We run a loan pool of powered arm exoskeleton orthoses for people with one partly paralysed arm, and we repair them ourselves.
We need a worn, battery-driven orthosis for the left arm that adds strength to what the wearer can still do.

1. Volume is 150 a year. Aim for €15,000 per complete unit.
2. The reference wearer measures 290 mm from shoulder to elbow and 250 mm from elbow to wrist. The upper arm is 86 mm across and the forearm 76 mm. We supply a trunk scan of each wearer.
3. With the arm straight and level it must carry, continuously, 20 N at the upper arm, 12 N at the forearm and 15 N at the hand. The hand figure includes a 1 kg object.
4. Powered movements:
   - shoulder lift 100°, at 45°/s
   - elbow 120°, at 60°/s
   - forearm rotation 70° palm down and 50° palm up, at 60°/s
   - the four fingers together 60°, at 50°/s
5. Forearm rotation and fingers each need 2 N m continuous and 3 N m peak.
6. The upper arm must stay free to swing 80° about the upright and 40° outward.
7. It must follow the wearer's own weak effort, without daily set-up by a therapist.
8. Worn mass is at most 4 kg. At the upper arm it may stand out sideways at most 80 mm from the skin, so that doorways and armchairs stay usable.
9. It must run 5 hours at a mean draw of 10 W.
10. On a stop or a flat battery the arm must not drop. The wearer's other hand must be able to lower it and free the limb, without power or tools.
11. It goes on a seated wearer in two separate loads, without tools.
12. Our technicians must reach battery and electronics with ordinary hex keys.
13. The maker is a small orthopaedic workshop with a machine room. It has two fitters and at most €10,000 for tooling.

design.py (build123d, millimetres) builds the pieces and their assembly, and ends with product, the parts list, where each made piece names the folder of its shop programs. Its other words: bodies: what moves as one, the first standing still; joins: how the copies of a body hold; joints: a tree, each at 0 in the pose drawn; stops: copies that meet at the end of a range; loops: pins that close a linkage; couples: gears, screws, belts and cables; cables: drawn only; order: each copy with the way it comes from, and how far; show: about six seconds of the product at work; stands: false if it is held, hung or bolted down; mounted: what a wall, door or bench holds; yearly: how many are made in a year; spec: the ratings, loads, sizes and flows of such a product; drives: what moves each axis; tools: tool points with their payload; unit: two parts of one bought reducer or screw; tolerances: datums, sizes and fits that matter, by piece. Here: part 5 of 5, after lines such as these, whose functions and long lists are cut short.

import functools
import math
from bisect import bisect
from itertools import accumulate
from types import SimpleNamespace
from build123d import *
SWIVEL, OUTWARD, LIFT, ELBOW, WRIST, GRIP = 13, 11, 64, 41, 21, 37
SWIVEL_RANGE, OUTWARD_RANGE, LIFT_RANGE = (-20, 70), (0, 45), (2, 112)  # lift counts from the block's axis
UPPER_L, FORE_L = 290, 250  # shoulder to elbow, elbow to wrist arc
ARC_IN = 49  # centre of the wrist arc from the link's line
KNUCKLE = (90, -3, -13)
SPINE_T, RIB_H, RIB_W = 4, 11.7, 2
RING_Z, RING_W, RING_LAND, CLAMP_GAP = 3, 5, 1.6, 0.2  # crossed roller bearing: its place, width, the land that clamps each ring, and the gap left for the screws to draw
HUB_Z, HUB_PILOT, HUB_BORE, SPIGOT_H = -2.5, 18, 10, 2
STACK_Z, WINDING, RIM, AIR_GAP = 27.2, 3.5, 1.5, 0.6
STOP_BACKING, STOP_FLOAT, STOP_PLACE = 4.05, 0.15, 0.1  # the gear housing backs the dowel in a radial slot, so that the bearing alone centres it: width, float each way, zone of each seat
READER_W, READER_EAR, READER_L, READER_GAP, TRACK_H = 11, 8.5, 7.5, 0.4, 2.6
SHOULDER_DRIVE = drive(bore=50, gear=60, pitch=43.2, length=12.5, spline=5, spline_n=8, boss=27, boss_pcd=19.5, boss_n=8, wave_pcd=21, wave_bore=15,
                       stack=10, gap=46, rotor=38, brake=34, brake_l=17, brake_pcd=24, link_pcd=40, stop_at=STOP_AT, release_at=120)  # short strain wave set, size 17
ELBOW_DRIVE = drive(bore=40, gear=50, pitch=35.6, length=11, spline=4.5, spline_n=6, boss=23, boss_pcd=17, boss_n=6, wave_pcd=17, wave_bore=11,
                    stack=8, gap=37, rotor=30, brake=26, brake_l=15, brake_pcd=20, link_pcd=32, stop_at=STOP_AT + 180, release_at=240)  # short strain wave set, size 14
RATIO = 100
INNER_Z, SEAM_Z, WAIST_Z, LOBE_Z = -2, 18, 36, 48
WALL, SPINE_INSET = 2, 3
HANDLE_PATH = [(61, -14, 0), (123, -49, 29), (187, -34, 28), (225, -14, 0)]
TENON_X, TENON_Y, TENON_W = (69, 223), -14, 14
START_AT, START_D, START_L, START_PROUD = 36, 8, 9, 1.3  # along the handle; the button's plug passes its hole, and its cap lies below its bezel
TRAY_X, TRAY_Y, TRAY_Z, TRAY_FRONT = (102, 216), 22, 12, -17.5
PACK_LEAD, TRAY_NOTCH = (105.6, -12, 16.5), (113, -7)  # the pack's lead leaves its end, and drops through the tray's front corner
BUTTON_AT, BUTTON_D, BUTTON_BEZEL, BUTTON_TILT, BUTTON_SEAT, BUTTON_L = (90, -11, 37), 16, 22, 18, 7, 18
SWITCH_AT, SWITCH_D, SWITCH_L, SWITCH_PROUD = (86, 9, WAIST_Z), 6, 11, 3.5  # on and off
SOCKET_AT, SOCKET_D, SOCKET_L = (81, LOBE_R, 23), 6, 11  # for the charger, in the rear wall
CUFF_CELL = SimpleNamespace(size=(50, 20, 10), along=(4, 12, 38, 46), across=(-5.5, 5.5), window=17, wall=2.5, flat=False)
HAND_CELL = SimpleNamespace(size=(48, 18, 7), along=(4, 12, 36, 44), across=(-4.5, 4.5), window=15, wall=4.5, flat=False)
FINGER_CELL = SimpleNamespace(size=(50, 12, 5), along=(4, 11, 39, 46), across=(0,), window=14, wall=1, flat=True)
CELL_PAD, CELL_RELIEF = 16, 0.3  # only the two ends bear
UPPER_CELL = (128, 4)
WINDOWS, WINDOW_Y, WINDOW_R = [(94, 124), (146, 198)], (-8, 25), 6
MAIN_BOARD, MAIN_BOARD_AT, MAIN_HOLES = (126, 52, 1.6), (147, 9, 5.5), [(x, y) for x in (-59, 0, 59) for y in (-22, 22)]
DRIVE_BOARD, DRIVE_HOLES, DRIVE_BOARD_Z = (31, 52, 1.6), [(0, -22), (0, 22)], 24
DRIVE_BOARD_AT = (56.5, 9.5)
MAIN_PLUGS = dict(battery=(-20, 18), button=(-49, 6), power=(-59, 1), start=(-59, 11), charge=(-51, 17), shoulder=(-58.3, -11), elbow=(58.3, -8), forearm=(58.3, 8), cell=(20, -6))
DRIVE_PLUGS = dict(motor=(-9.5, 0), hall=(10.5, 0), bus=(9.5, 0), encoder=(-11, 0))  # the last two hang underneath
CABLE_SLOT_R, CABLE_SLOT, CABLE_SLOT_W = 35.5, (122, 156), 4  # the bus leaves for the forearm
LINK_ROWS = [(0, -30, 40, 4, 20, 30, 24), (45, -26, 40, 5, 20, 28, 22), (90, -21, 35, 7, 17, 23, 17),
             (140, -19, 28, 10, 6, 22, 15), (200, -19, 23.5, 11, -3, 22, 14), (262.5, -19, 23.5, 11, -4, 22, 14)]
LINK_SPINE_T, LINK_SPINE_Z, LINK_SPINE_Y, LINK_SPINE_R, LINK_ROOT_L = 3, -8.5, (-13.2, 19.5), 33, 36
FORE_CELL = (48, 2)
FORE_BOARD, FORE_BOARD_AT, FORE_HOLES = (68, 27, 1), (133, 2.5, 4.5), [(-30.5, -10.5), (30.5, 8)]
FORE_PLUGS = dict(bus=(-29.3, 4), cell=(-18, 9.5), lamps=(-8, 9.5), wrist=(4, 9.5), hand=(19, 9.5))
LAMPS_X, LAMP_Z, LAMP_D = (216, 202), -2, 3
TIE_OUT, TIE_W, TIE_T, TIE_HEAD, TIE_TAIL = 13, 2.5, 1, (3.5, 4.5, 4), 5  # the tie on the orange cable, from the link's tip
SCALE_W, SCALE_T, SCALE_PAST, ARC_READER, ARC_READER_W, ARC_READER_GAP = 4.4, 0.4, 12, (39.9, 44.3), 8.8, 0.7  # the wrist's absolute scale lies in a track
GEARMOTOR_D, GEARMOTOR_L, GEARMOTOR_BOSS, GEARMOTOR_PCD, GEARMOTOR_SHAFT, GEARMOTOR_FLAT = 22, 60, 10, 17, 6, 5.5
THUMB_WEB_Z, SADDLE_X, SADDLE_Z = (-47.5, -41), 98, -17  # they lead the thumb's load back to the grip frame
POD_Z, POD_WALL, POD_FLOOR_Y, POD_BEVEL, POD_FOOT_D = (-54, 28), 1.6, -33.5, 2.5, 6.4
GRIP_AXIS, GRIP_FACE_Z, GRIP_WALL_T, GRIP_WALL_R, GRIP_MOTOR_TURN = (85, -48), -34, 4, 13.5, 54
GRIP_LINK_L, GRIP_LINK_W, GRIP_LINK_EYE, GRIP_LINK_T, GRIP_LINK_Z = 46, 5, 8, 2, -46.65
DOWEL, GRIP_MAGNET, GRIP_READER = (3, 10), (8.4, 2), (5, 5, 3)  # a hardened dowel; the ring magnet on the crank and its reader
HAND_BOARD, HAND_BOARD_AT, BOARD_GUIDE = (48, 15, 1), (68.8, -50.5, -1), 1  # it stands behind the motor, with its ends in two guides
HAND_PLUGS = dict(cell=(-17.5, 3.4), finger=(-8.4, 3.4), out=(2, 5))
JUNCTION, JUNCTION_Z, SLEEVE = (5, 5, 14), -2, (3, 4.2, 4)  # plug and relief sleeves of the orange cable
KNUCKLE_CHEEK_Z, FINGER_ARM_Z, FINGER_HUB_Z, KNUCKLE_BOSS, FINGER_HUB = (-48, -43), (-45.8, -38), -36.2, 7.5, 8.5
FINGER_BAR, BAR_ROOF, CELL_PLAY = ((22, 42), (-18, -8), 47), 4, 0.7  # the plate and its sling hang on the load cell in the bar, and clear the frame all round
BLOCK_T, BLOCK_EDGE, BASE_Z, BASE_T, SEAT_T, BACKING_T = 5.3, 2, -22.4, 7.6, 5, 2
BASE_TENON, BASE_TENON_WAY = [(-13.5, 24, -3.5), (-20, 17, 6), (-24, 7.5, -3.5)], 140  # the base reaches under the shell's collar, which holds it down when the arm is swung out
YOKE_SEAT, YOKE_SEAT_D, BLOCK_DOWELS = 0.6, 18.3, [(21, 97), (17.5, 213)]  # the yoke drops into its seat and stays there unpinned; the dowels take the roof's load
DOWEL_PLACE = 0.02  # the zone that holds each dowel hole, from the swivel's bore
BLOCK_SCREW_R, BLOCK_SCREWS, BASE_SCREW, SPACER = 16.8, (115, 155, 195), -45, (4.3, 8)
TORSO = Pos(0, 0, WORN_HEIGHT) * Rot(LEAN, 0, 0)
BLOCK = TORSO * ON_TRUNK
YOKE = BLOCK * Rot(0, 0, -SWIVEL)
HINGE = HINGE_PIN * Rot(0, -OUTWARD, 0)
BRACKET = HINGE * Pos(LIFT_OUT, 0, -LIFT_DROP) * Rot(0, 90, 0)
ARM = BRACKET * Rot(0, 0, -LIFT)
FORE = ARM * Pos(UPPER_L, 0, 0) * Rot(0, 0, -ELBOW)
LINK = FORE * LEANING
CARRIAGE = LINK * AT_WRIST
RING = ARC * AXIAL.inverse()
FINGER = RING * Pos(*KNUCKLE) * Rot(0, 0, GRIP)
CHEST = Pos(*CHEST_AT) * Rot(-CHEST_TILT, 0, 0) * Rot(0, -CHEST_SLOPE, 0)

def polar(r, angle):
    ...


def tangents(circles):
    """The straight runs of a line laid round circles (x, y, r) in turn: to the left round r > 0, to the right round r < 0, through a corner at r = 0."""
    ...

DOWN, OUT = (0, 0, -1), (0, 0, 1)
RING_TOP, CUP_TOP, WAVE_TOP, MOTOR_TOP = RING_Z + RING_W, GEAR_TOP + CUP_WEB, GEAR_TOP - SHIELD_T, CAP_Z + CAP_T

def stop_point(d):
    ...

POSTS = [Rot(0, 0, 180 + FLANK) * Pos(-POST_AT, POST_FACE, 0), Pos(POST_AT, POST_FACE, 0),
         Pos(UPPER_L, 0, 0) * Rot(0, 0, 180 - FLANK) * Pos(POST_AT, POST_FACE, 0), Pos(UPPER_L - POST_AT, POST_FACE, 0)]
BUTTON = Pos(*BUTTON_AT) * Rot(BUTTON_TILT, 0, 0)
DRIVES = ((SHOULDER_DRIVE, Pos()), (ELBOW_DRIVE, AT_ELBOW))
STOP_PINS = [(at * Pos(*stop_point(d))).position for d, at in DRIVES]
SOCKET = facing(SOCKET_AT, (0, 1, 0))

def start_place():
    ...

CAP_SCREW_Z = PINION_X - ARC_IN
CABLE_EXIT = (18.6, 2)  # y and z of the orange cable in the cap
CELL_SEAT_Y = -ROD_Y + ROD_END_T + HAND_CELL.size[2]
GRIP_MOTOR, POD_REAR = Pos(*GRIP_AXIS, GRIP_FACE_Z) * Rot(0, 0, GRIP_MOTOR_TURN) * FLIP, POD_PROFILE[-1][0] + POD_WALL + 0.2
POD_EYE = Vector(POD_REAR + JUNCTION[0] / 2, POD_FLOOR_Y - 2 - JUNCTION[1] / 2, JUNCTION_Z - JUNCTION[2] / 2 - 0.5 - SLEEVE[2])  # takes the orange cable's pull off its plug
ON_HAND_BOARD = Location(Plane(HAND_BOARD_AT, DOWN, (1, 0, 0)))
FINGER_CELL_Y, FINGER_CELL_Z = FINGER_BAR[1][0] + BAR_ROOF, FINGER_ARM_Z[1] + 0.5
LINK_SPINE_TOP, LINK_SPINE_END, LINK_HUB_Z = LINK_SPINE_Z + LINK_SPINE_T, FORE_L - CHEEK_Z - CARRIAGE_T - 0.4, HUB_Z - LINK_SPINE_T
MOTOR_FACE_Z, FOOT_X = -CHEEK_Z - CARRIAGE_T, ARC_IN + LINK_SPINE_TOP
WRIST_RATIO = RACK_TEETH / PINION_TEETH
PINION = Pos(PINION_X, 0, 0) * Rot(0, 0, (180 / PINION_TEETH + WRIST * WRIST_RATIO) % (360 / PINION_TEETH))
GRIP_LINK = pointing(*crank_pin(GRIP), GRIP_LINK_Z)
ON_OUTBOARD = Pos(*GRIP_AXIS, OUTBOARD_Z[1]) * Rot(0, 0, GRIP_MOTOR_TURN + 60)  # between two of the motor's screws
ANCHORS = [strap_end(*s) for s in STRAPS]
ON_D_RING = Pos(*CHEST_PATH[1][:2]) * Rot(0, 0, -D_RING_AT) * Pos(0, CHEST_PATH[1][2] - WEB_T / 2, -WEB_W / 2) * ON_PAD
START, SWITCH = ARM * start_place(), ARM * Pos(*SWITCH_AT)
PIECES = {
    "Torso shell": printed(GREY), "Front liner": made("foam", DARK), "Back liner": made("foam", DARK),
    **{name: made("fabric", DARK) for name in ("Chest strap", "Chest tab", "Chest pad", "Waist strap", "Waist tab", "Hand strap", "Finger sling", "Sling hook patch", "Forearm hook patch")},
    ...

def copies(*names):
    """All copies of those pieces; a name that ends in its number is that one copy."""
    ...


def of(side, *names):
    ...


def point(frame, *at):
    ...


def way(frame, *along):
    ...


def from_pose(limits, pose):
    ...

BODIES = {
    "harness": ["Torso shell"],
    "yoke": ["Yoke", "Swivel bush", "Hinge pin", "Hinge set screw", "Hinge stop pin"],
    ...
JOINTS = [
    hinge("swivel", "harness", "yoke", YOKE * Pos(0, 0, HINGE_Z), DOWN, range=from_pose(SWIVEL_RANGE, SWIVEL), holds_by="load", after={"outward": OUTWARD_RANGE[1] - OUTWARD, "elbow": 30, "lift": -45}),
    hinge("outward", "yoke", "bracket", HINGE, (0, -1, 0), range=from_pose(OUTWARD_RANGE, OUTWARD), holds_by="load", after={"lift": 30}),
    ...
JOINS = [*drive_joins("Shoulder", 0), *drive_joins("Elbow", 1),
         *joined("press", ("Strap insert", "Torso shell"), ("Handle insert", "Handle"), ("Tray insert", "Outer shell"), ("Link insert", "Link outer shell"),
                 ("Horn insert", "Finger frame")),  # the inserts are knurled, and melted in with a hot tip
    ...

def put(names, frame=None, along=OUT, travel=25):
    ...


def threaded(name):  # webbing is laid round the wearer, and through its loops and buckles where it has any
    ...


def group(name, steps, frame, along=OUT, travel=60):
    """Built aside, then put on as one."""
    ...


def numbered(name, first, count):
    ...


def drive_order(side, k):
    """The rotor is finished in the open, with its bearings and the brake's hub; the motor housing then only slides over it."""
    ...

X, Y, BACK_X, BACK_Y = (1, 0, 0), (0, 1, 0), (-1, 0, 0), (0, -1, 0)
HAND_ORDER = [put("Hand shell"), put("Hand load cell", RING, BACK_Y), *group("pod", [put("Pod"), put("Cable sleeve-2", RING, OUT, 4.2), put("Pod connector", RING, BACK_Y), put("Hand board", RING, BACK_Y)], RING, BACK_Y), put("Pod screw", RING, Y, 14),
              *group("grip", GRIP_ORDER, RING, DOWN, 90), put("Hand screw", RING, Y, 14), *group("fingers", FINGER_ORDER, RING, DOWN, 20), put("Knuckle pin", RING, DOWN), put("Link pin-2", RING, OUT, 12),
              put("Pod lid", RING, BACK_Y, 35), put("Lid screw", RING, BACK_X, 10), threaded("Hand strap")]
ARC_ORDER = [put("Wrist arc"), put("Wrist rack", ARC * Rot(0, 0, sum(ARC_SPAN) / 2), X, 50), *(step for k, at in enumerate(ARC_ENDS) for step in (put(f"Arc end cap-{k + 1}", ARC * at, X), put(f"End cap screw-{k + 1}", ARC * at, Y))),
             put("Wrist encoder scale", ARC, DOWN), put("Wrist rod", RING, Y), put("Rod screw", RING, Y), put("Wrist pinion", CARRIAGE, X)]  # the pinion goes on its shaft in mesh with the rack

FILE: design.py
WRIST_ORDER = [put("Wrist carriage"), put("Slide pad-1", CARRIAGE), put(numbered("Slide screw", 0, 2), CARRIAGE), put(numbered("Track roller", 0, 2), CARRIAGE), put("Wrist encoder reader", CARRIAGE, BACK_X),
               put(["Wrist gearmotor", "Wrist gearmotor shaft"], CARRIAGE, DOWN, 40), put("Wrist motor screw", CARRIAGE), *group("arc", ARC_ORDER, CARRIAGE, OUT, 30), put("Pinion set screw", CARRIAGE * PINION, X, 15),
               *group("cheek", [put("Carriage cheek"), put("Slide pad-2", CARRIAGE, DOWN), put(numbered("Slide screw", 2, 2), CARRIAGE, DOWN), put(numbered("Track roller", 2, 2), CARRIAGE, DOWN)], CARRIAGE, OUT, 15), put("Cheek screw", CARRIAGE)]
FOREARM_ORDER = [put("Forearm spine"), put("Cuff load cell-2", LINK), put("Forearm cell screw", LINK, DOWN), put("Forearm standoff", LINK), put("Forearm board", LINK), put("Forearm board screw", LINK),
                 *group("wrist", WRIST_ORDER, LINK, X, 80), put("Foot screw", LINK, DOWN, 15)]
UPPER_ORDER = [put("Upper spine"), put("Stop pin", ARM), *drive_order("Shoulder", 0), *drive_order("Elbow", 1), put("Shell post", ARM, OUT, 45), put("Post screw", ARM, DOWN),
               put("Cuff load cell-1", ARM, DOWN), put("Upper cell screw", ARM), put("Main board", ARM), put("Main board screw", ARM),
               *group("handle", [put("Handle"), put("Handle insert", ARM, DOWN), put(["Start button", "Start button cap"], START)], ARM), put("Handle screw", ARM, DOWN),
               put("Drive standoff", ARM), put("Standoff screw", ARM, DOWN), put("Drive board", ARM), put("Drive board screw", ARM), put("Inner shell", ARM, DOWN, 40),
               *group("cover", [put("Outer shell"), put(["Stop button", "Stop knob"], ARM * BUTTON), put("Stop button nut", ARM * BUTTON, DOWN, 12), put(["Power switch", "Power switch cap"], ARM),
                                put("Charge socket", ARM, Y), put("Tray insert", ARM, Y)], ARM),
               *(put(numbered("Shell screw", 2 * k, 2), ARM * at, Y, 14) for k, at in enumerate(POSTS)),
               *group("pack", [put("Battery tray"), put("Battery", ARM, BACK_Y, 60)], ARM, Y, 70), put("Tray screw", ARM, Y, 12)]
# The pack is plugged in through the tray's mouth before the tray goes in. Lamps and hand are plugged in while the link's cover is still off.
ARM_ORDER = [*UPPER_ORDER, *group("forearm", FOREARM_ORDER, ARM, DOWN, 14), put("Forearm screw", ARM, DOWN), *group("link floor", [put("Link inner shell"), put(["Link lamp", "Mode lamp"], LINK, Y, 10)], LINK, DOWN, 40),
             put("Upper cradle", ARM, DOWN), put("Upper cradle screw", ARM, DOWN, 30), put("Upper pad", ARM, BACK_X, 110), threaded("Upper strap"),
             *group("hand", HAND_ORDER, RING, X), put("Hand cell screw", RING, BACK_Y),
             *group("link cover", [put("Link outer shell"), put("Link insert", LINK, DOWN)], LINK), put("Link screw", LINK, DOWN), put("Link cap", LINK, X), put("Cable sleeve-1", LINK, X), put("Cap screw", LINK, X),
             {"put": copies("Cable tie"), "in_place": "tied"},
             *group("forearm cuff", [put("Forearm cradle"), put("Forearm pad", LINK, X, 100), put("Forearm hook patch", LINK, X, 100)], LINK, DOWN, 25), put("Forearm cradle screw", LINK, DOWN, 30), threaded("Forearm strap"),
             *group("bracket", [put("Shoulder bracket"), put("Hinge bush-1", HINGE, Y, 12), put("Hinge bush-2", HINGE, BACK_Y, 12)], BRACKET, DOWN, 25), put("Bracket screw", BRACKET, DOWN),
             *group("yoke", [put("Yoke"), put("Swivel bush-1", YOKE, DOWN), put("Swivel bush-2", YOKE)], YOKE, OUT, 30), put("Hinge pin", HINGE, Y, 80), put("Hinge stop pin", YOKE, Y), put("Hinge set screw", YOKE, DOWN, 8)]
HARNESS_ORDER = [put("Torso shell"), *(put(f"Strap insert-{k + 1}", TORSO * at) for k, at in enumerate(ANCHORS)),
                 put("Block base", BLOCK, (*polar(-1, BASE_TENON_WAY), 0)), put("Block dowel", BLOCK), put("Seat spacer", BLOCK, DOWN), put("Backing plate", BLOCK, DOWN), put("Base screw", BLOCK, DOWN), put("Shoulder block", BLOCK), put("Block screw", BLOCK, DOWN),
                 put("Front liner", TORSO, (-1, 1, -0.3), 30), put("Back liner", TORSO, (-1, -1, -0.3), 30),
                 *(step for k, name in enumerate(("Chest strap", "Chest tab", "Waist strap", "Waist tab")) for step in (threaded(name), *(put(f"Strap {fitting}-{k + 1}", TORSO * ANCHORS[k]) for fitting in ("washer", "screw")))),
                 put("Chest pad", TORSO * CHEST, BACK_Y), put("Lacing dial", TORSO * CHEST, BACK_Y), put("D-ring", TORSO * CHEST * ON_D_RING),
                 put(["Chest buckle", "Buckle plate-1"], TORSO * CHEST, BACK_Y), put(["Waist buckle", "Buckle plate-2"], TORSO, BACK_Y)]


def station(body, frame, at, along):
    return [body, point(frame, *at), way(frame, *along)]


def run(body, frame, d, *corners):
    """Stations along straight runs, with a bend of over three diameters at each corner."""
    corners = [Vector(c) for c in corners]
    ways = [(b - a).normalized() for a, b in zip(corners, corners[1:])]
    marks = [(corners[0], ways[0])]
    for corner, a, b in zip(corners[1:], ways, ways[1:]):
        lead = 3.1 * d * math.tan(math.radians(a.get_angle(b)) / 2)
        marks += [(corner - a * lead, a), (corner + b * lead, b)]
    marks.append((corners[-1], ways[-1]))
    return [station(body, frame, *mark) for k, mark in enumerate(marks) if not k or (mark[0] - marks[k - 1][0]).length > 0.5]


def cable(d, colour, *stations):
    return {"d": d, "finish": f"{colour} plastic", "through": list(stations)}


def lead(body, frame, d, colour, *corners):
    return cable(d, colour, *run(body, frame, d, *corners))


def plug(plugs, board_at, name, height, dx=0, dy=0):
    return Vector(board_at) + Vector(plugs[name][0] + dx, plugs[name][1] + dy, height)


def level(at, z):
    return at.X, at.Y, z


def about_elbow(body, frame, r, angle, z, turn, climb=0):
    return station(body, frame, (*polar(r, angle), z), (*polar(turn, angle + 90), climb))


SIGNAL, POWER, BUS, SMALL_PLUG, LARGE_PLUG, SIDE_PLUG = 1.2, 2, 2.2, 4.3, 6, 3.7
MAIN_TOP, FORE_TOP = ((*at[:2], at[2] + size[2]) for at, size in ((MAIN_BOARD_AT, MAIN_BOARD), (FORE_BOARD_AT, FORE_BOARD)))


def drive_cables(d, at, side, bus):
    frame, board, slot_x = ARM * at, (DRIVE_BOARD_AT[0], side * DRIVE_BOARD_AT[1], DRIVE_BOARD_Z), d.gear / 2 - 3.5
    motor, hall = plug(DRIVE_PLUGS, board, "motor", DRIVE_BOARD[2] + LARGE_PLUG), plug(DRIVE_PLUGS, board, "hall", DRIVE_BOARD[2] + SMALL_PLUG)
    brake, coil, feed = motor + Vector(0, 4 * side), SHOULDER_DRIVE.stack_top + WINDING, plug(DRIVE_PLUGS, board, "bus", -LARGE_PLUG)
    mouth = (at.inverse() * Pos(plug(MAIN_PLUGS, MAIN_TOP, bus, 1, -side * SIDE_PLUG))).position
    return [lead("upper arm", frame, POWER, "black", (slot_x, 0, coil + 1.3), (36, 0, coil + 1.3), level(motor, coil + 1.3), motor),
            lead("upper arm", frame, SIGNAL, "grey", (slot_x, -2.8 * side, coil + 0.9), (42, -2.8 * side, coil + 0.9), level(hall, coil - 1), hall),
            lead("upper arm", frame, SIGNAL, "red", (d.brake / 2, 2.8 * side, coil + 0.9), (34, 2.8 * side, coil + 0.9), level(brake, coil + 0.9), brake),
            cable(SIGNAL, "grey", station("upper arm", frame, (d.od / 2 + 4, 0, SPINE_T + 2), OUT), station("upper arm", frame, plug(DRIVE_PLUGS, board, "encoder", -SMALL_PLUG), OUT)),
            lead("upper arm", frame, BUS, "black", mouth, mouth - Vector(5, 0), level(feed, mouth.Z), feed)]


def upper_cables():
    at = lambda name, height=SMALL_PLUG, dx=0, dy=0: plug(MAIN_PLUGS, MAIN_TOP, name, height, dx, dy)
    stop, cell, bridge = at("button", 1.3, dy=-SIDE_PLUG), at("cell", -MAIN_BOARD[2] - 2, -2.5), (WINDOWS[1][0] + 2.5, UPPER_CELL[1] + (CUFF_CELL.size[1] - CUFF_CELL.wall) / 2)
    start, grip = ((start_place() * Pos(0, 0, -deep)).position for deep in (START_L, START_L + 4))
    root, bow = tangents(HANDLE_PATH)[0]
    socket, pack = (SOCKET * Pos(0, 0, -SOCKET_L)).position, at("battery", 1, SIDE_PLUG)
    over, under, wire = SEAM_Z + 2, TRAY_Z - 1.4, lambda *more: lead("upper arm", ARM, *more)
    supply = [wire(1.6, colour, *(Vector(corner) + Vector(0, k) for corner in (PACK_LEAD, (PACK_LEAD[0] + 1.2, PACK_LEAD[1], under))), (124 - k / 2, PACK_LEAD[1] + k, under), (148 - k, 10 + k / 2, under),
                   (148 - k, pack.Y - k, pack.Z + 1), pack - Vector(0, k)) for colour, k in (("red", 1), ("black", -1))]  # its slack lies under the tray
    handle = [wire(SIGNAL, colour, start + Vector(0, 0, k), grip + Vector(0, 0, k), level(grip + (root - bow).normalized() * 10, over + k), (TENON_X[0], -24, over + k), (TENON_X[0], -15, over + k), (78, -4, over + k),
                   (78, 8, 16.2 + k), (78, at("start").Y + 2 * k, 16.2 + k), level(at("start", dy=2 * k), 16.2 + k), at("start", dy=2 * k)) for colour, k in (("white", 0.7), ("grey", -0.7))]  # a pair for the contact, a pair for the lamp
    return [*supply, *handle,
            wire(1.6, "yellow", *((BUTTON * Pos(0, 0, -BUTTON_L - far)).position for far in (0, 4)), stop - Vector(0, 7), stop),
            cable(SIGNAL, "red", station("upper arm", ARM, (*SWITCH_AT[:2], WAIST_Z - SWITCH_L), DOWN), station("upper arm", ARM, at("power"), DOWN)),
            wire(SIGNAL, "red", socket, (socket.X, at("charge").Y, socket.Z), level(at("charge"), socket.Z), at("charge")),
            wire(SIGNAL, "grey", (*bridge, 0), (*bridge, 3.9), (cell.X - 4, cell.Y, 3.9), level(cell, 3.9))]

def forearm_bus():
    """Down through the arc slot, round a rolling loop under the hub plate, and out along the link."""
    start, end, pivot, under = plug(MAIN_PLUGS, MAIN_TOP, "forearm", 1, SIDE_PLUG), plug(FORE_PLUGS, FORE_TOP, "bus", 1, -SIDE_PLUG), ARM * Pos(UPPER_L, 0, 0), HUB_Z - LINK_SPINE_T - 1.8
    return cable(BUS, "black", station("upper arm", ARM, start, X), station("upper arm", ARM, (240, 12, start.Z), X),
                 about_elbow("upper arm", pivot, CABLE_SLOT_R + 0.5, 156, 6.5, -1, -0.45), about_elbow("upper arm", pivot, CABLE_SLOT_R, 140, 0.5, -1, -0.8), about_elbow("upper arm", pivot, CABLE_SLOT_R + 1, 118, under + 1.5, -1, -0.35),
                 about_elbow("upper arm", pivot, 37, 96, under, -1), about_elbow("forearm", FORE, 22, 150, under, 1), *(about_elbow("forearm", FORE, 22, angle, under, 1) for angle in (210, 270)),
                 station("forearm", FORE, (28, -19.5, under), X), station("forearm", LINK, (47, -18, 2), (1, 0.25, 0.3)), station("forearm", LINK, (57, -13, 5.2), (1, 0.7, 0)), station("forearm", LINK, (66, -6, 6.4), (1, 0.8, 0.1)),
                 station("forearm", LINK, (80, 4, 7), (1, 0.3, 0)), station("forearm", LINK, end, X))


def forearm_cables():
    at, wire = lambda name, dx=0: plug(FORE_PLUGS, FORE_TOP, name, SMALL_PLUG, dx), lambda *more: lead("forearm", LINK, *more)
    bridge, motor = (FORE_CELL[0] + CELL_PAD - 1, FORE_CELL[1] + CUFF_CELL.size[1] / 2 - 1.5), (FORE_L + MOTOR_FACE_Z - GEARMOTOR_L, 1, CAP_SCREW_Z + 5)
    reader = (FORE_L + MOTOR_FACE_Z, -2, sum(ARC_READER) / 2 - ARC_IN)
    lamps = [wire(SIGNAL, "white", at("lamps", k), level(at("lamps", k), 13.6), (134, -4 - k, 11), (164, -15, 6 + k), (180, -15, 1.5 * k), (x - 9, -11.4, LAMP_Z + 1.5 * k), (x, -11.4, LAMP_Z), (x, LINK_ROWS[-1][1] + WALL + 1, LAMP_Z))
             for k, x in enumerate(LAMPS_X[::-1])]
    return [wire(SIGNAL, "grey", (*bridge, LINK_SPINE_TOP + CUFF_CELL.size[2]), (*bridge, 13.6), level(at("cell"), 13.6), at("cell")), *lamps,
            wire(POWER, "black", at("wrist", 2), level(at("wrist", 2), 16.2), (152, 1, 16.2), (166, 1, motor[2]), motor),
            wire(SIGNAL, "grey", reader, (233, -2.5, reader[2]), (225, -7.6, -4.2), (181, -7.6, -4.2), (178, -11.5, 0), (176, -11.5, 8), (166, -11.5, 9), (156, -4, 11.5), level(at("wrist", -2), 13.6), at("wrist", -2))]


def hand_cables():
    start, rear, y = plug(FORE_PLUGS, FORE_TOP, "hand", SMALL_PLUG), POD_REAR + JUNCTION[0] / 2, POD_FLOOR_Y - 2 - JUNCTION[1] / 2
    under, top, lane = CELL_SEAT_Y - HAND_CELL.size[2] / 2, y - JUNCTION[1] / 2, GRIP_AXIS[0] - 8.2
    orange = cable(3, "orange", station("forearm", LINK, start, (0.7, 0.2, 0.7)),
                   *run("forearm", LINK, 3, (164, 14.4, 10), (186, 14.4, 6), (214, 14.4, 6), (232, *CABLE_EXIT), (LINK_ROWS[-1][0] + TIE_OUT + TIE_W, *CABLE_EXIT)),
                   station("forearm", RING, (54, 8, 56), (0.9, -0.2, -0.2)), station("hand", RING, (62, -33, 28), (-0.35, -0.6, -0.7)), station("hand", RING, (50, -50, -9), (-0.25, -0.15, -1)),
                   station("hand", RING, (58, -42, -26), (0.9, 0.4, -0.1)), *run("hand", RING, 3, POD_EYE, (rear, y, JUNCTION_Z - JUNCTION[2] / 2)))
    motor = [lead("hand", RING, SIGNAL, colour, (POD_REAR + JUNCTION[0], y + step, 2), (lane, y + step, 2), (lane, y + step, 22.5 + step), (lane, GRIP_AXIS[1] + 5.7, 22.5 + step))
             for colour, step in (("red", 0), ("black", 1.5))]  # twisted, on the floor, away from the board
    reader = (ON_OUTBOARD * Pos(GRIP_MAGNET[0] / 2 + READER_GAP + GRIP_READER[0] / 2, GRIP_READER[1] / 2, GRIP_READER[2] / 2)).position
    bridge, beside, front, side = (sum(FINGER_BAR[0]) / 2 - FINGER_CELL.size[1] / 2, FINGER_BAR[1][1] - 2.5, FINGER_CELL_Z + 8.5), KNUCKLE_CHEEK_Z[1] + 5, SADDLE_X + 2.6, HAND_CELL.size[1] / 2
    cell, finger, out = ((ON_HAND_BOARD * Pos(plug(HAND_PLUGS, (0, 0, HAND_BOARD[2]), name, *mouth))).position for name, *mouth in (("cell", 1.5, 0, SIDE_PLUG), ("finger", 1.5, 0, SIDE_PLUG), ("out", 0)))
    return [orange, *motor,
            lead("hand", RING, 1, "grey", reader, (rear - 0.7, -44, reader.Z), (rear - 0.7, -44, -33), (rear + 2.2, -44, -28.5), (rear + 2.2, -44, -7), (rear + 1.7, top, -7)),
            lead("hand", RING, SIGNAL, "white", (rear + 1.7, top, out.Z), out),
            lead("hand", RING, SIGNAL, "black", (81.5, under, side), (81.5, under, side + 4), (cell.X, under, cell.Z), cell),
            cable(1, "black", *run("finger", FINGER, 1, bridge, (20, *bridge[1:]), (16, bridge[1] - 2, beside - KNUCKLE[2] - 1)),  # a bight beside the knuckle's cheek gives the slack for a closed grip
                  *run("hand", RING, 1, (front + 1, under + 4, beside), (front - 1, under - 2.5, beside), (front - 3, under - 2.5, side + 1.6), (finger.X, under - 2.5, side + 1.6), (finger.X, top, finger.Z), finger))]


# Supply: the pack gives 22.2 V, 4.5 A at peak, through its red and black leads, a latching plug with two 3 A poles each way, and a 6.3 A fuse on the main board; the charge socket feeds it 25.2 V, 1 A.
# On and off: the power switch, behind a 0.5 A fuse, feeds the main board's logic. Off, nothing draws on the pack. On, the arm is held by its brakes until the start button is pressed.
# Motor rail: 22.2 V, 4.5 A, behind the main board's switch. One contact of the stop button opens that switch. The start button closes it, and the safe rail then holds it closed,
# so that freeing the stop button starts nothing. Later presses tell the controller to hold or to assist; the button's lamp shows state and charge.
# Safe rail: 22.2 V, 1 A, from the motor rail through the button's other contact. It feeds both brakes, keeps the two main bridges awake, and is the forearm board's supply,
# so that a stop closes the brakes and ends all drive even if the switch has failed or a sinking arm drives its motors.
# Without the safe rail a relay on each drive board shorts its motor, so that a joint whose brake is opened by its lever sinks at some 20 degrees a second at most.
# Logic: main, drive and forearm boards make their own 3.3 V, 0.2 A, and time CAN by a crystal. Two five-core buses carry both rails and CAN to the drive boards, a four-core bus the safe rail and CAN to the forearm board.
# Shoulder and elbow, held to 2.2 and 1.3 A for their peak torque: on each drive board a DRV8313 (2.5 A) feeds the motor by the black lead, an IRLML2060 the brake (0.11 A) by the red one; Hall sensors and ring encoder come in by the grey ones.
# Wrist and grip: two DRV8870 on the forearm board chop at 0.36 A, the gearheads' peak torque, and their shunts let the controller hold each joint to 3 N m.
# The controller limits their duty to the pack's voltage, so that the 18 V windings never see more than 18 V on average.
# The wrist's absolute encoder comes in by its grey lead, the grip's by the orange cable.
# Sensors: the upper cuff's load cell goes to the main board, the forearm cuff's to the forearm board. Those of hand and fingers are amplified on the hand board (3.3 V, 12 mA).
# The orange cable carries its three outputs, the grip's angle, 3.3 V and ground inside a screen, and the grip motor's twisted pair outside it.
# The wearer's twist about the wrist's axis is the hand cell's torque, plus its side force times the 29 mm by which it lies off that axis.
CABLES = [*upper_cables(), *drive_cables(*DRIVES[0], 1, "shoulder"), *drive_cables(*DRIVES[1], -1, "elbow"), forearm_bus(), *forearm_cables(), *hand_cables()]

TOLERANCES = {
    **{name: {"datums": [[*polar(BLOCK_SCREW_R, 135), face], [0, 0, bore]], "features": [{"at": [*polar(*at), face + inward * 3], "position": DOWEL_PLACE} for at in BLOCK_DOWELS]}
       for name, face, inward, bore in (("Block base", BASE_T, -1, BASE_T / 4), ("Shoulder block", BASE_Z, 1, -BLOCK_T / 2))},
    "Upper spine": {"datums": [[UPPER_L / 2, WINDOW_Y[1] + 3, SPINE_T], *([x, 0, (RING_Z + SPINE_T) / 2] for x in (0, UPPER_L))], "features": [{"at": [at.X, at.Y, SPINE_T / 2], "position": STOP_PLACE} for at in STOP_PINS]},
    **{f"{side} gear housing": {"datums": [[d.ring / 2 - RING_LAND / 2, 0, RING_TOP], [0, 0, RING_TOP - 1]], "features": [{"at": [*stop_point(d), RING_TOP], "position": STOP_PLACE}]}
       for side, d in (("Shoulder", SHOULDER_DRIVE), ("Elbow", ELBOW_DRIVE))}}

product = {
    "name": "Powered arm exoskeleton orthosis",
    "yearly": 150,
    "pieces": {name: {**({} if "bought" in piece else {"folder": name.lower().replace(" ", "_")}), **piece} for name, (_, piece) in PIECES.items()},
    "bodies": {name: copies(*names) for name, names in BODIES.items()},
    "joins": JOINS,
    "joints": JOINTS,
    "stops": [*({"joint": "swivel", "at": end, "between": ["Yoke-1", "Shoulder block-1"]} for end in from_pose(SWIVEL_RANGE, SWIVEL)),
              *({"joint": "outward", "at": end, "between": ["Shoulder bracket-1", "Hinge stop pin-1"]} for end in from_pose(OUTWARD_RANGE, OUTWARD))],
    "loops": [{"between": ["grip link", "finger"], "at": point(RING * GRIP_LINK, GRIP_LINK_L, 0, GRIP_LINK_T / 2), "axis": way(RING, *OUT)}],
    "couples": [*({"follows": f"{side.lower()} rotor", "drive": joint, "ratio": -RATIO, "between": copies(*of(side, "wave generator", "flexspline")), "unit": True} for side, joint in (("Shoulder", "lift"), ("Elbow", "elbow"))),
                {"follows": "wrist pinion", "drive": "wrist", "ratio": WRIST_RATIO, "between": ["Wrist pinion-1", "Wrist rack-1"]}],
    "drives": [{"joint": "lift", "by": copies("Shoulder stator", "Shoulder rotor"), "rated": 24, "peak": 35, "speed": 45, "brake": True},
               {"joint": "elbow", "by": copies("Elbow stator", "Elbow rotor"), "rated": 8, "peak": 12, "speed": 60, "brake": True},
               {"joint": "wrist", "by": copies("Wrist gearmotor", "Wrist gearmotor shaft"), "rated": 2, "peak": 3, "speed": 60},
               {"joint": "grip", "by": copies("Grip gearmotor", "Grip gearmotor shaft"), "rated": 2, "peak": 3, "speed": 50}],
    "tools": [{"on": "Hand shell-1", "at": point(RING, KNUCKLE[0], 20, 0), "payload_kg": 1}],
    "tolerances": TOLERANCES,
    "cables": CABLES,
    "order": [*HARNESS_ORDER, {"group": "arm", "steps": ARM_ORDER}, {"put": ["@arm"], "path": [[round(far * v, 4) for v in way(YOKE, *along)] for along, far in ((OUT, YOKE_SEAT), (X, 60))]},
              put("Swivel pin", BLOCK, OUT, 40), put("Ball plunger", BLOCK, X, 22)],
    "show": [{"light": True, "move": {"grip": -35, "lift": 30, "elbow": -25, "swivel": -14, "wrist": 55}, "seconds": 1.5},
             {"move": {"grip": 22}, "seconds": 0.8},
             {"move": {"lift": 24, "elbow": 65, "swivel": 4, "outward": 12}, "seconds": 1.8},
             {"move": {"wrist": -10}, "seconds": 1},
             {"move": {"lift": 0, "elbow": 0, "wrist": 0, "grip": 0, "swivel": 0, "outward": 0}, "seconds": 1.6}],
    "spec": {"grams": 3600,
             "volts": 22.2, "watts": 10, "run_hours": 5,
             "loads": [{"on": copy, "newtons": newtons, "way": DOWN} for copy, newtons in (("Upper cradle-1", 20), ("Forearm cradle-1", 12), ("Hand shell-1", 15))]},  # the wearer's arm, and the payload
    "stands": False,
    "mounted": ["Torso shell-1"]}  # it is worn: the wearer's trunk holds the shell
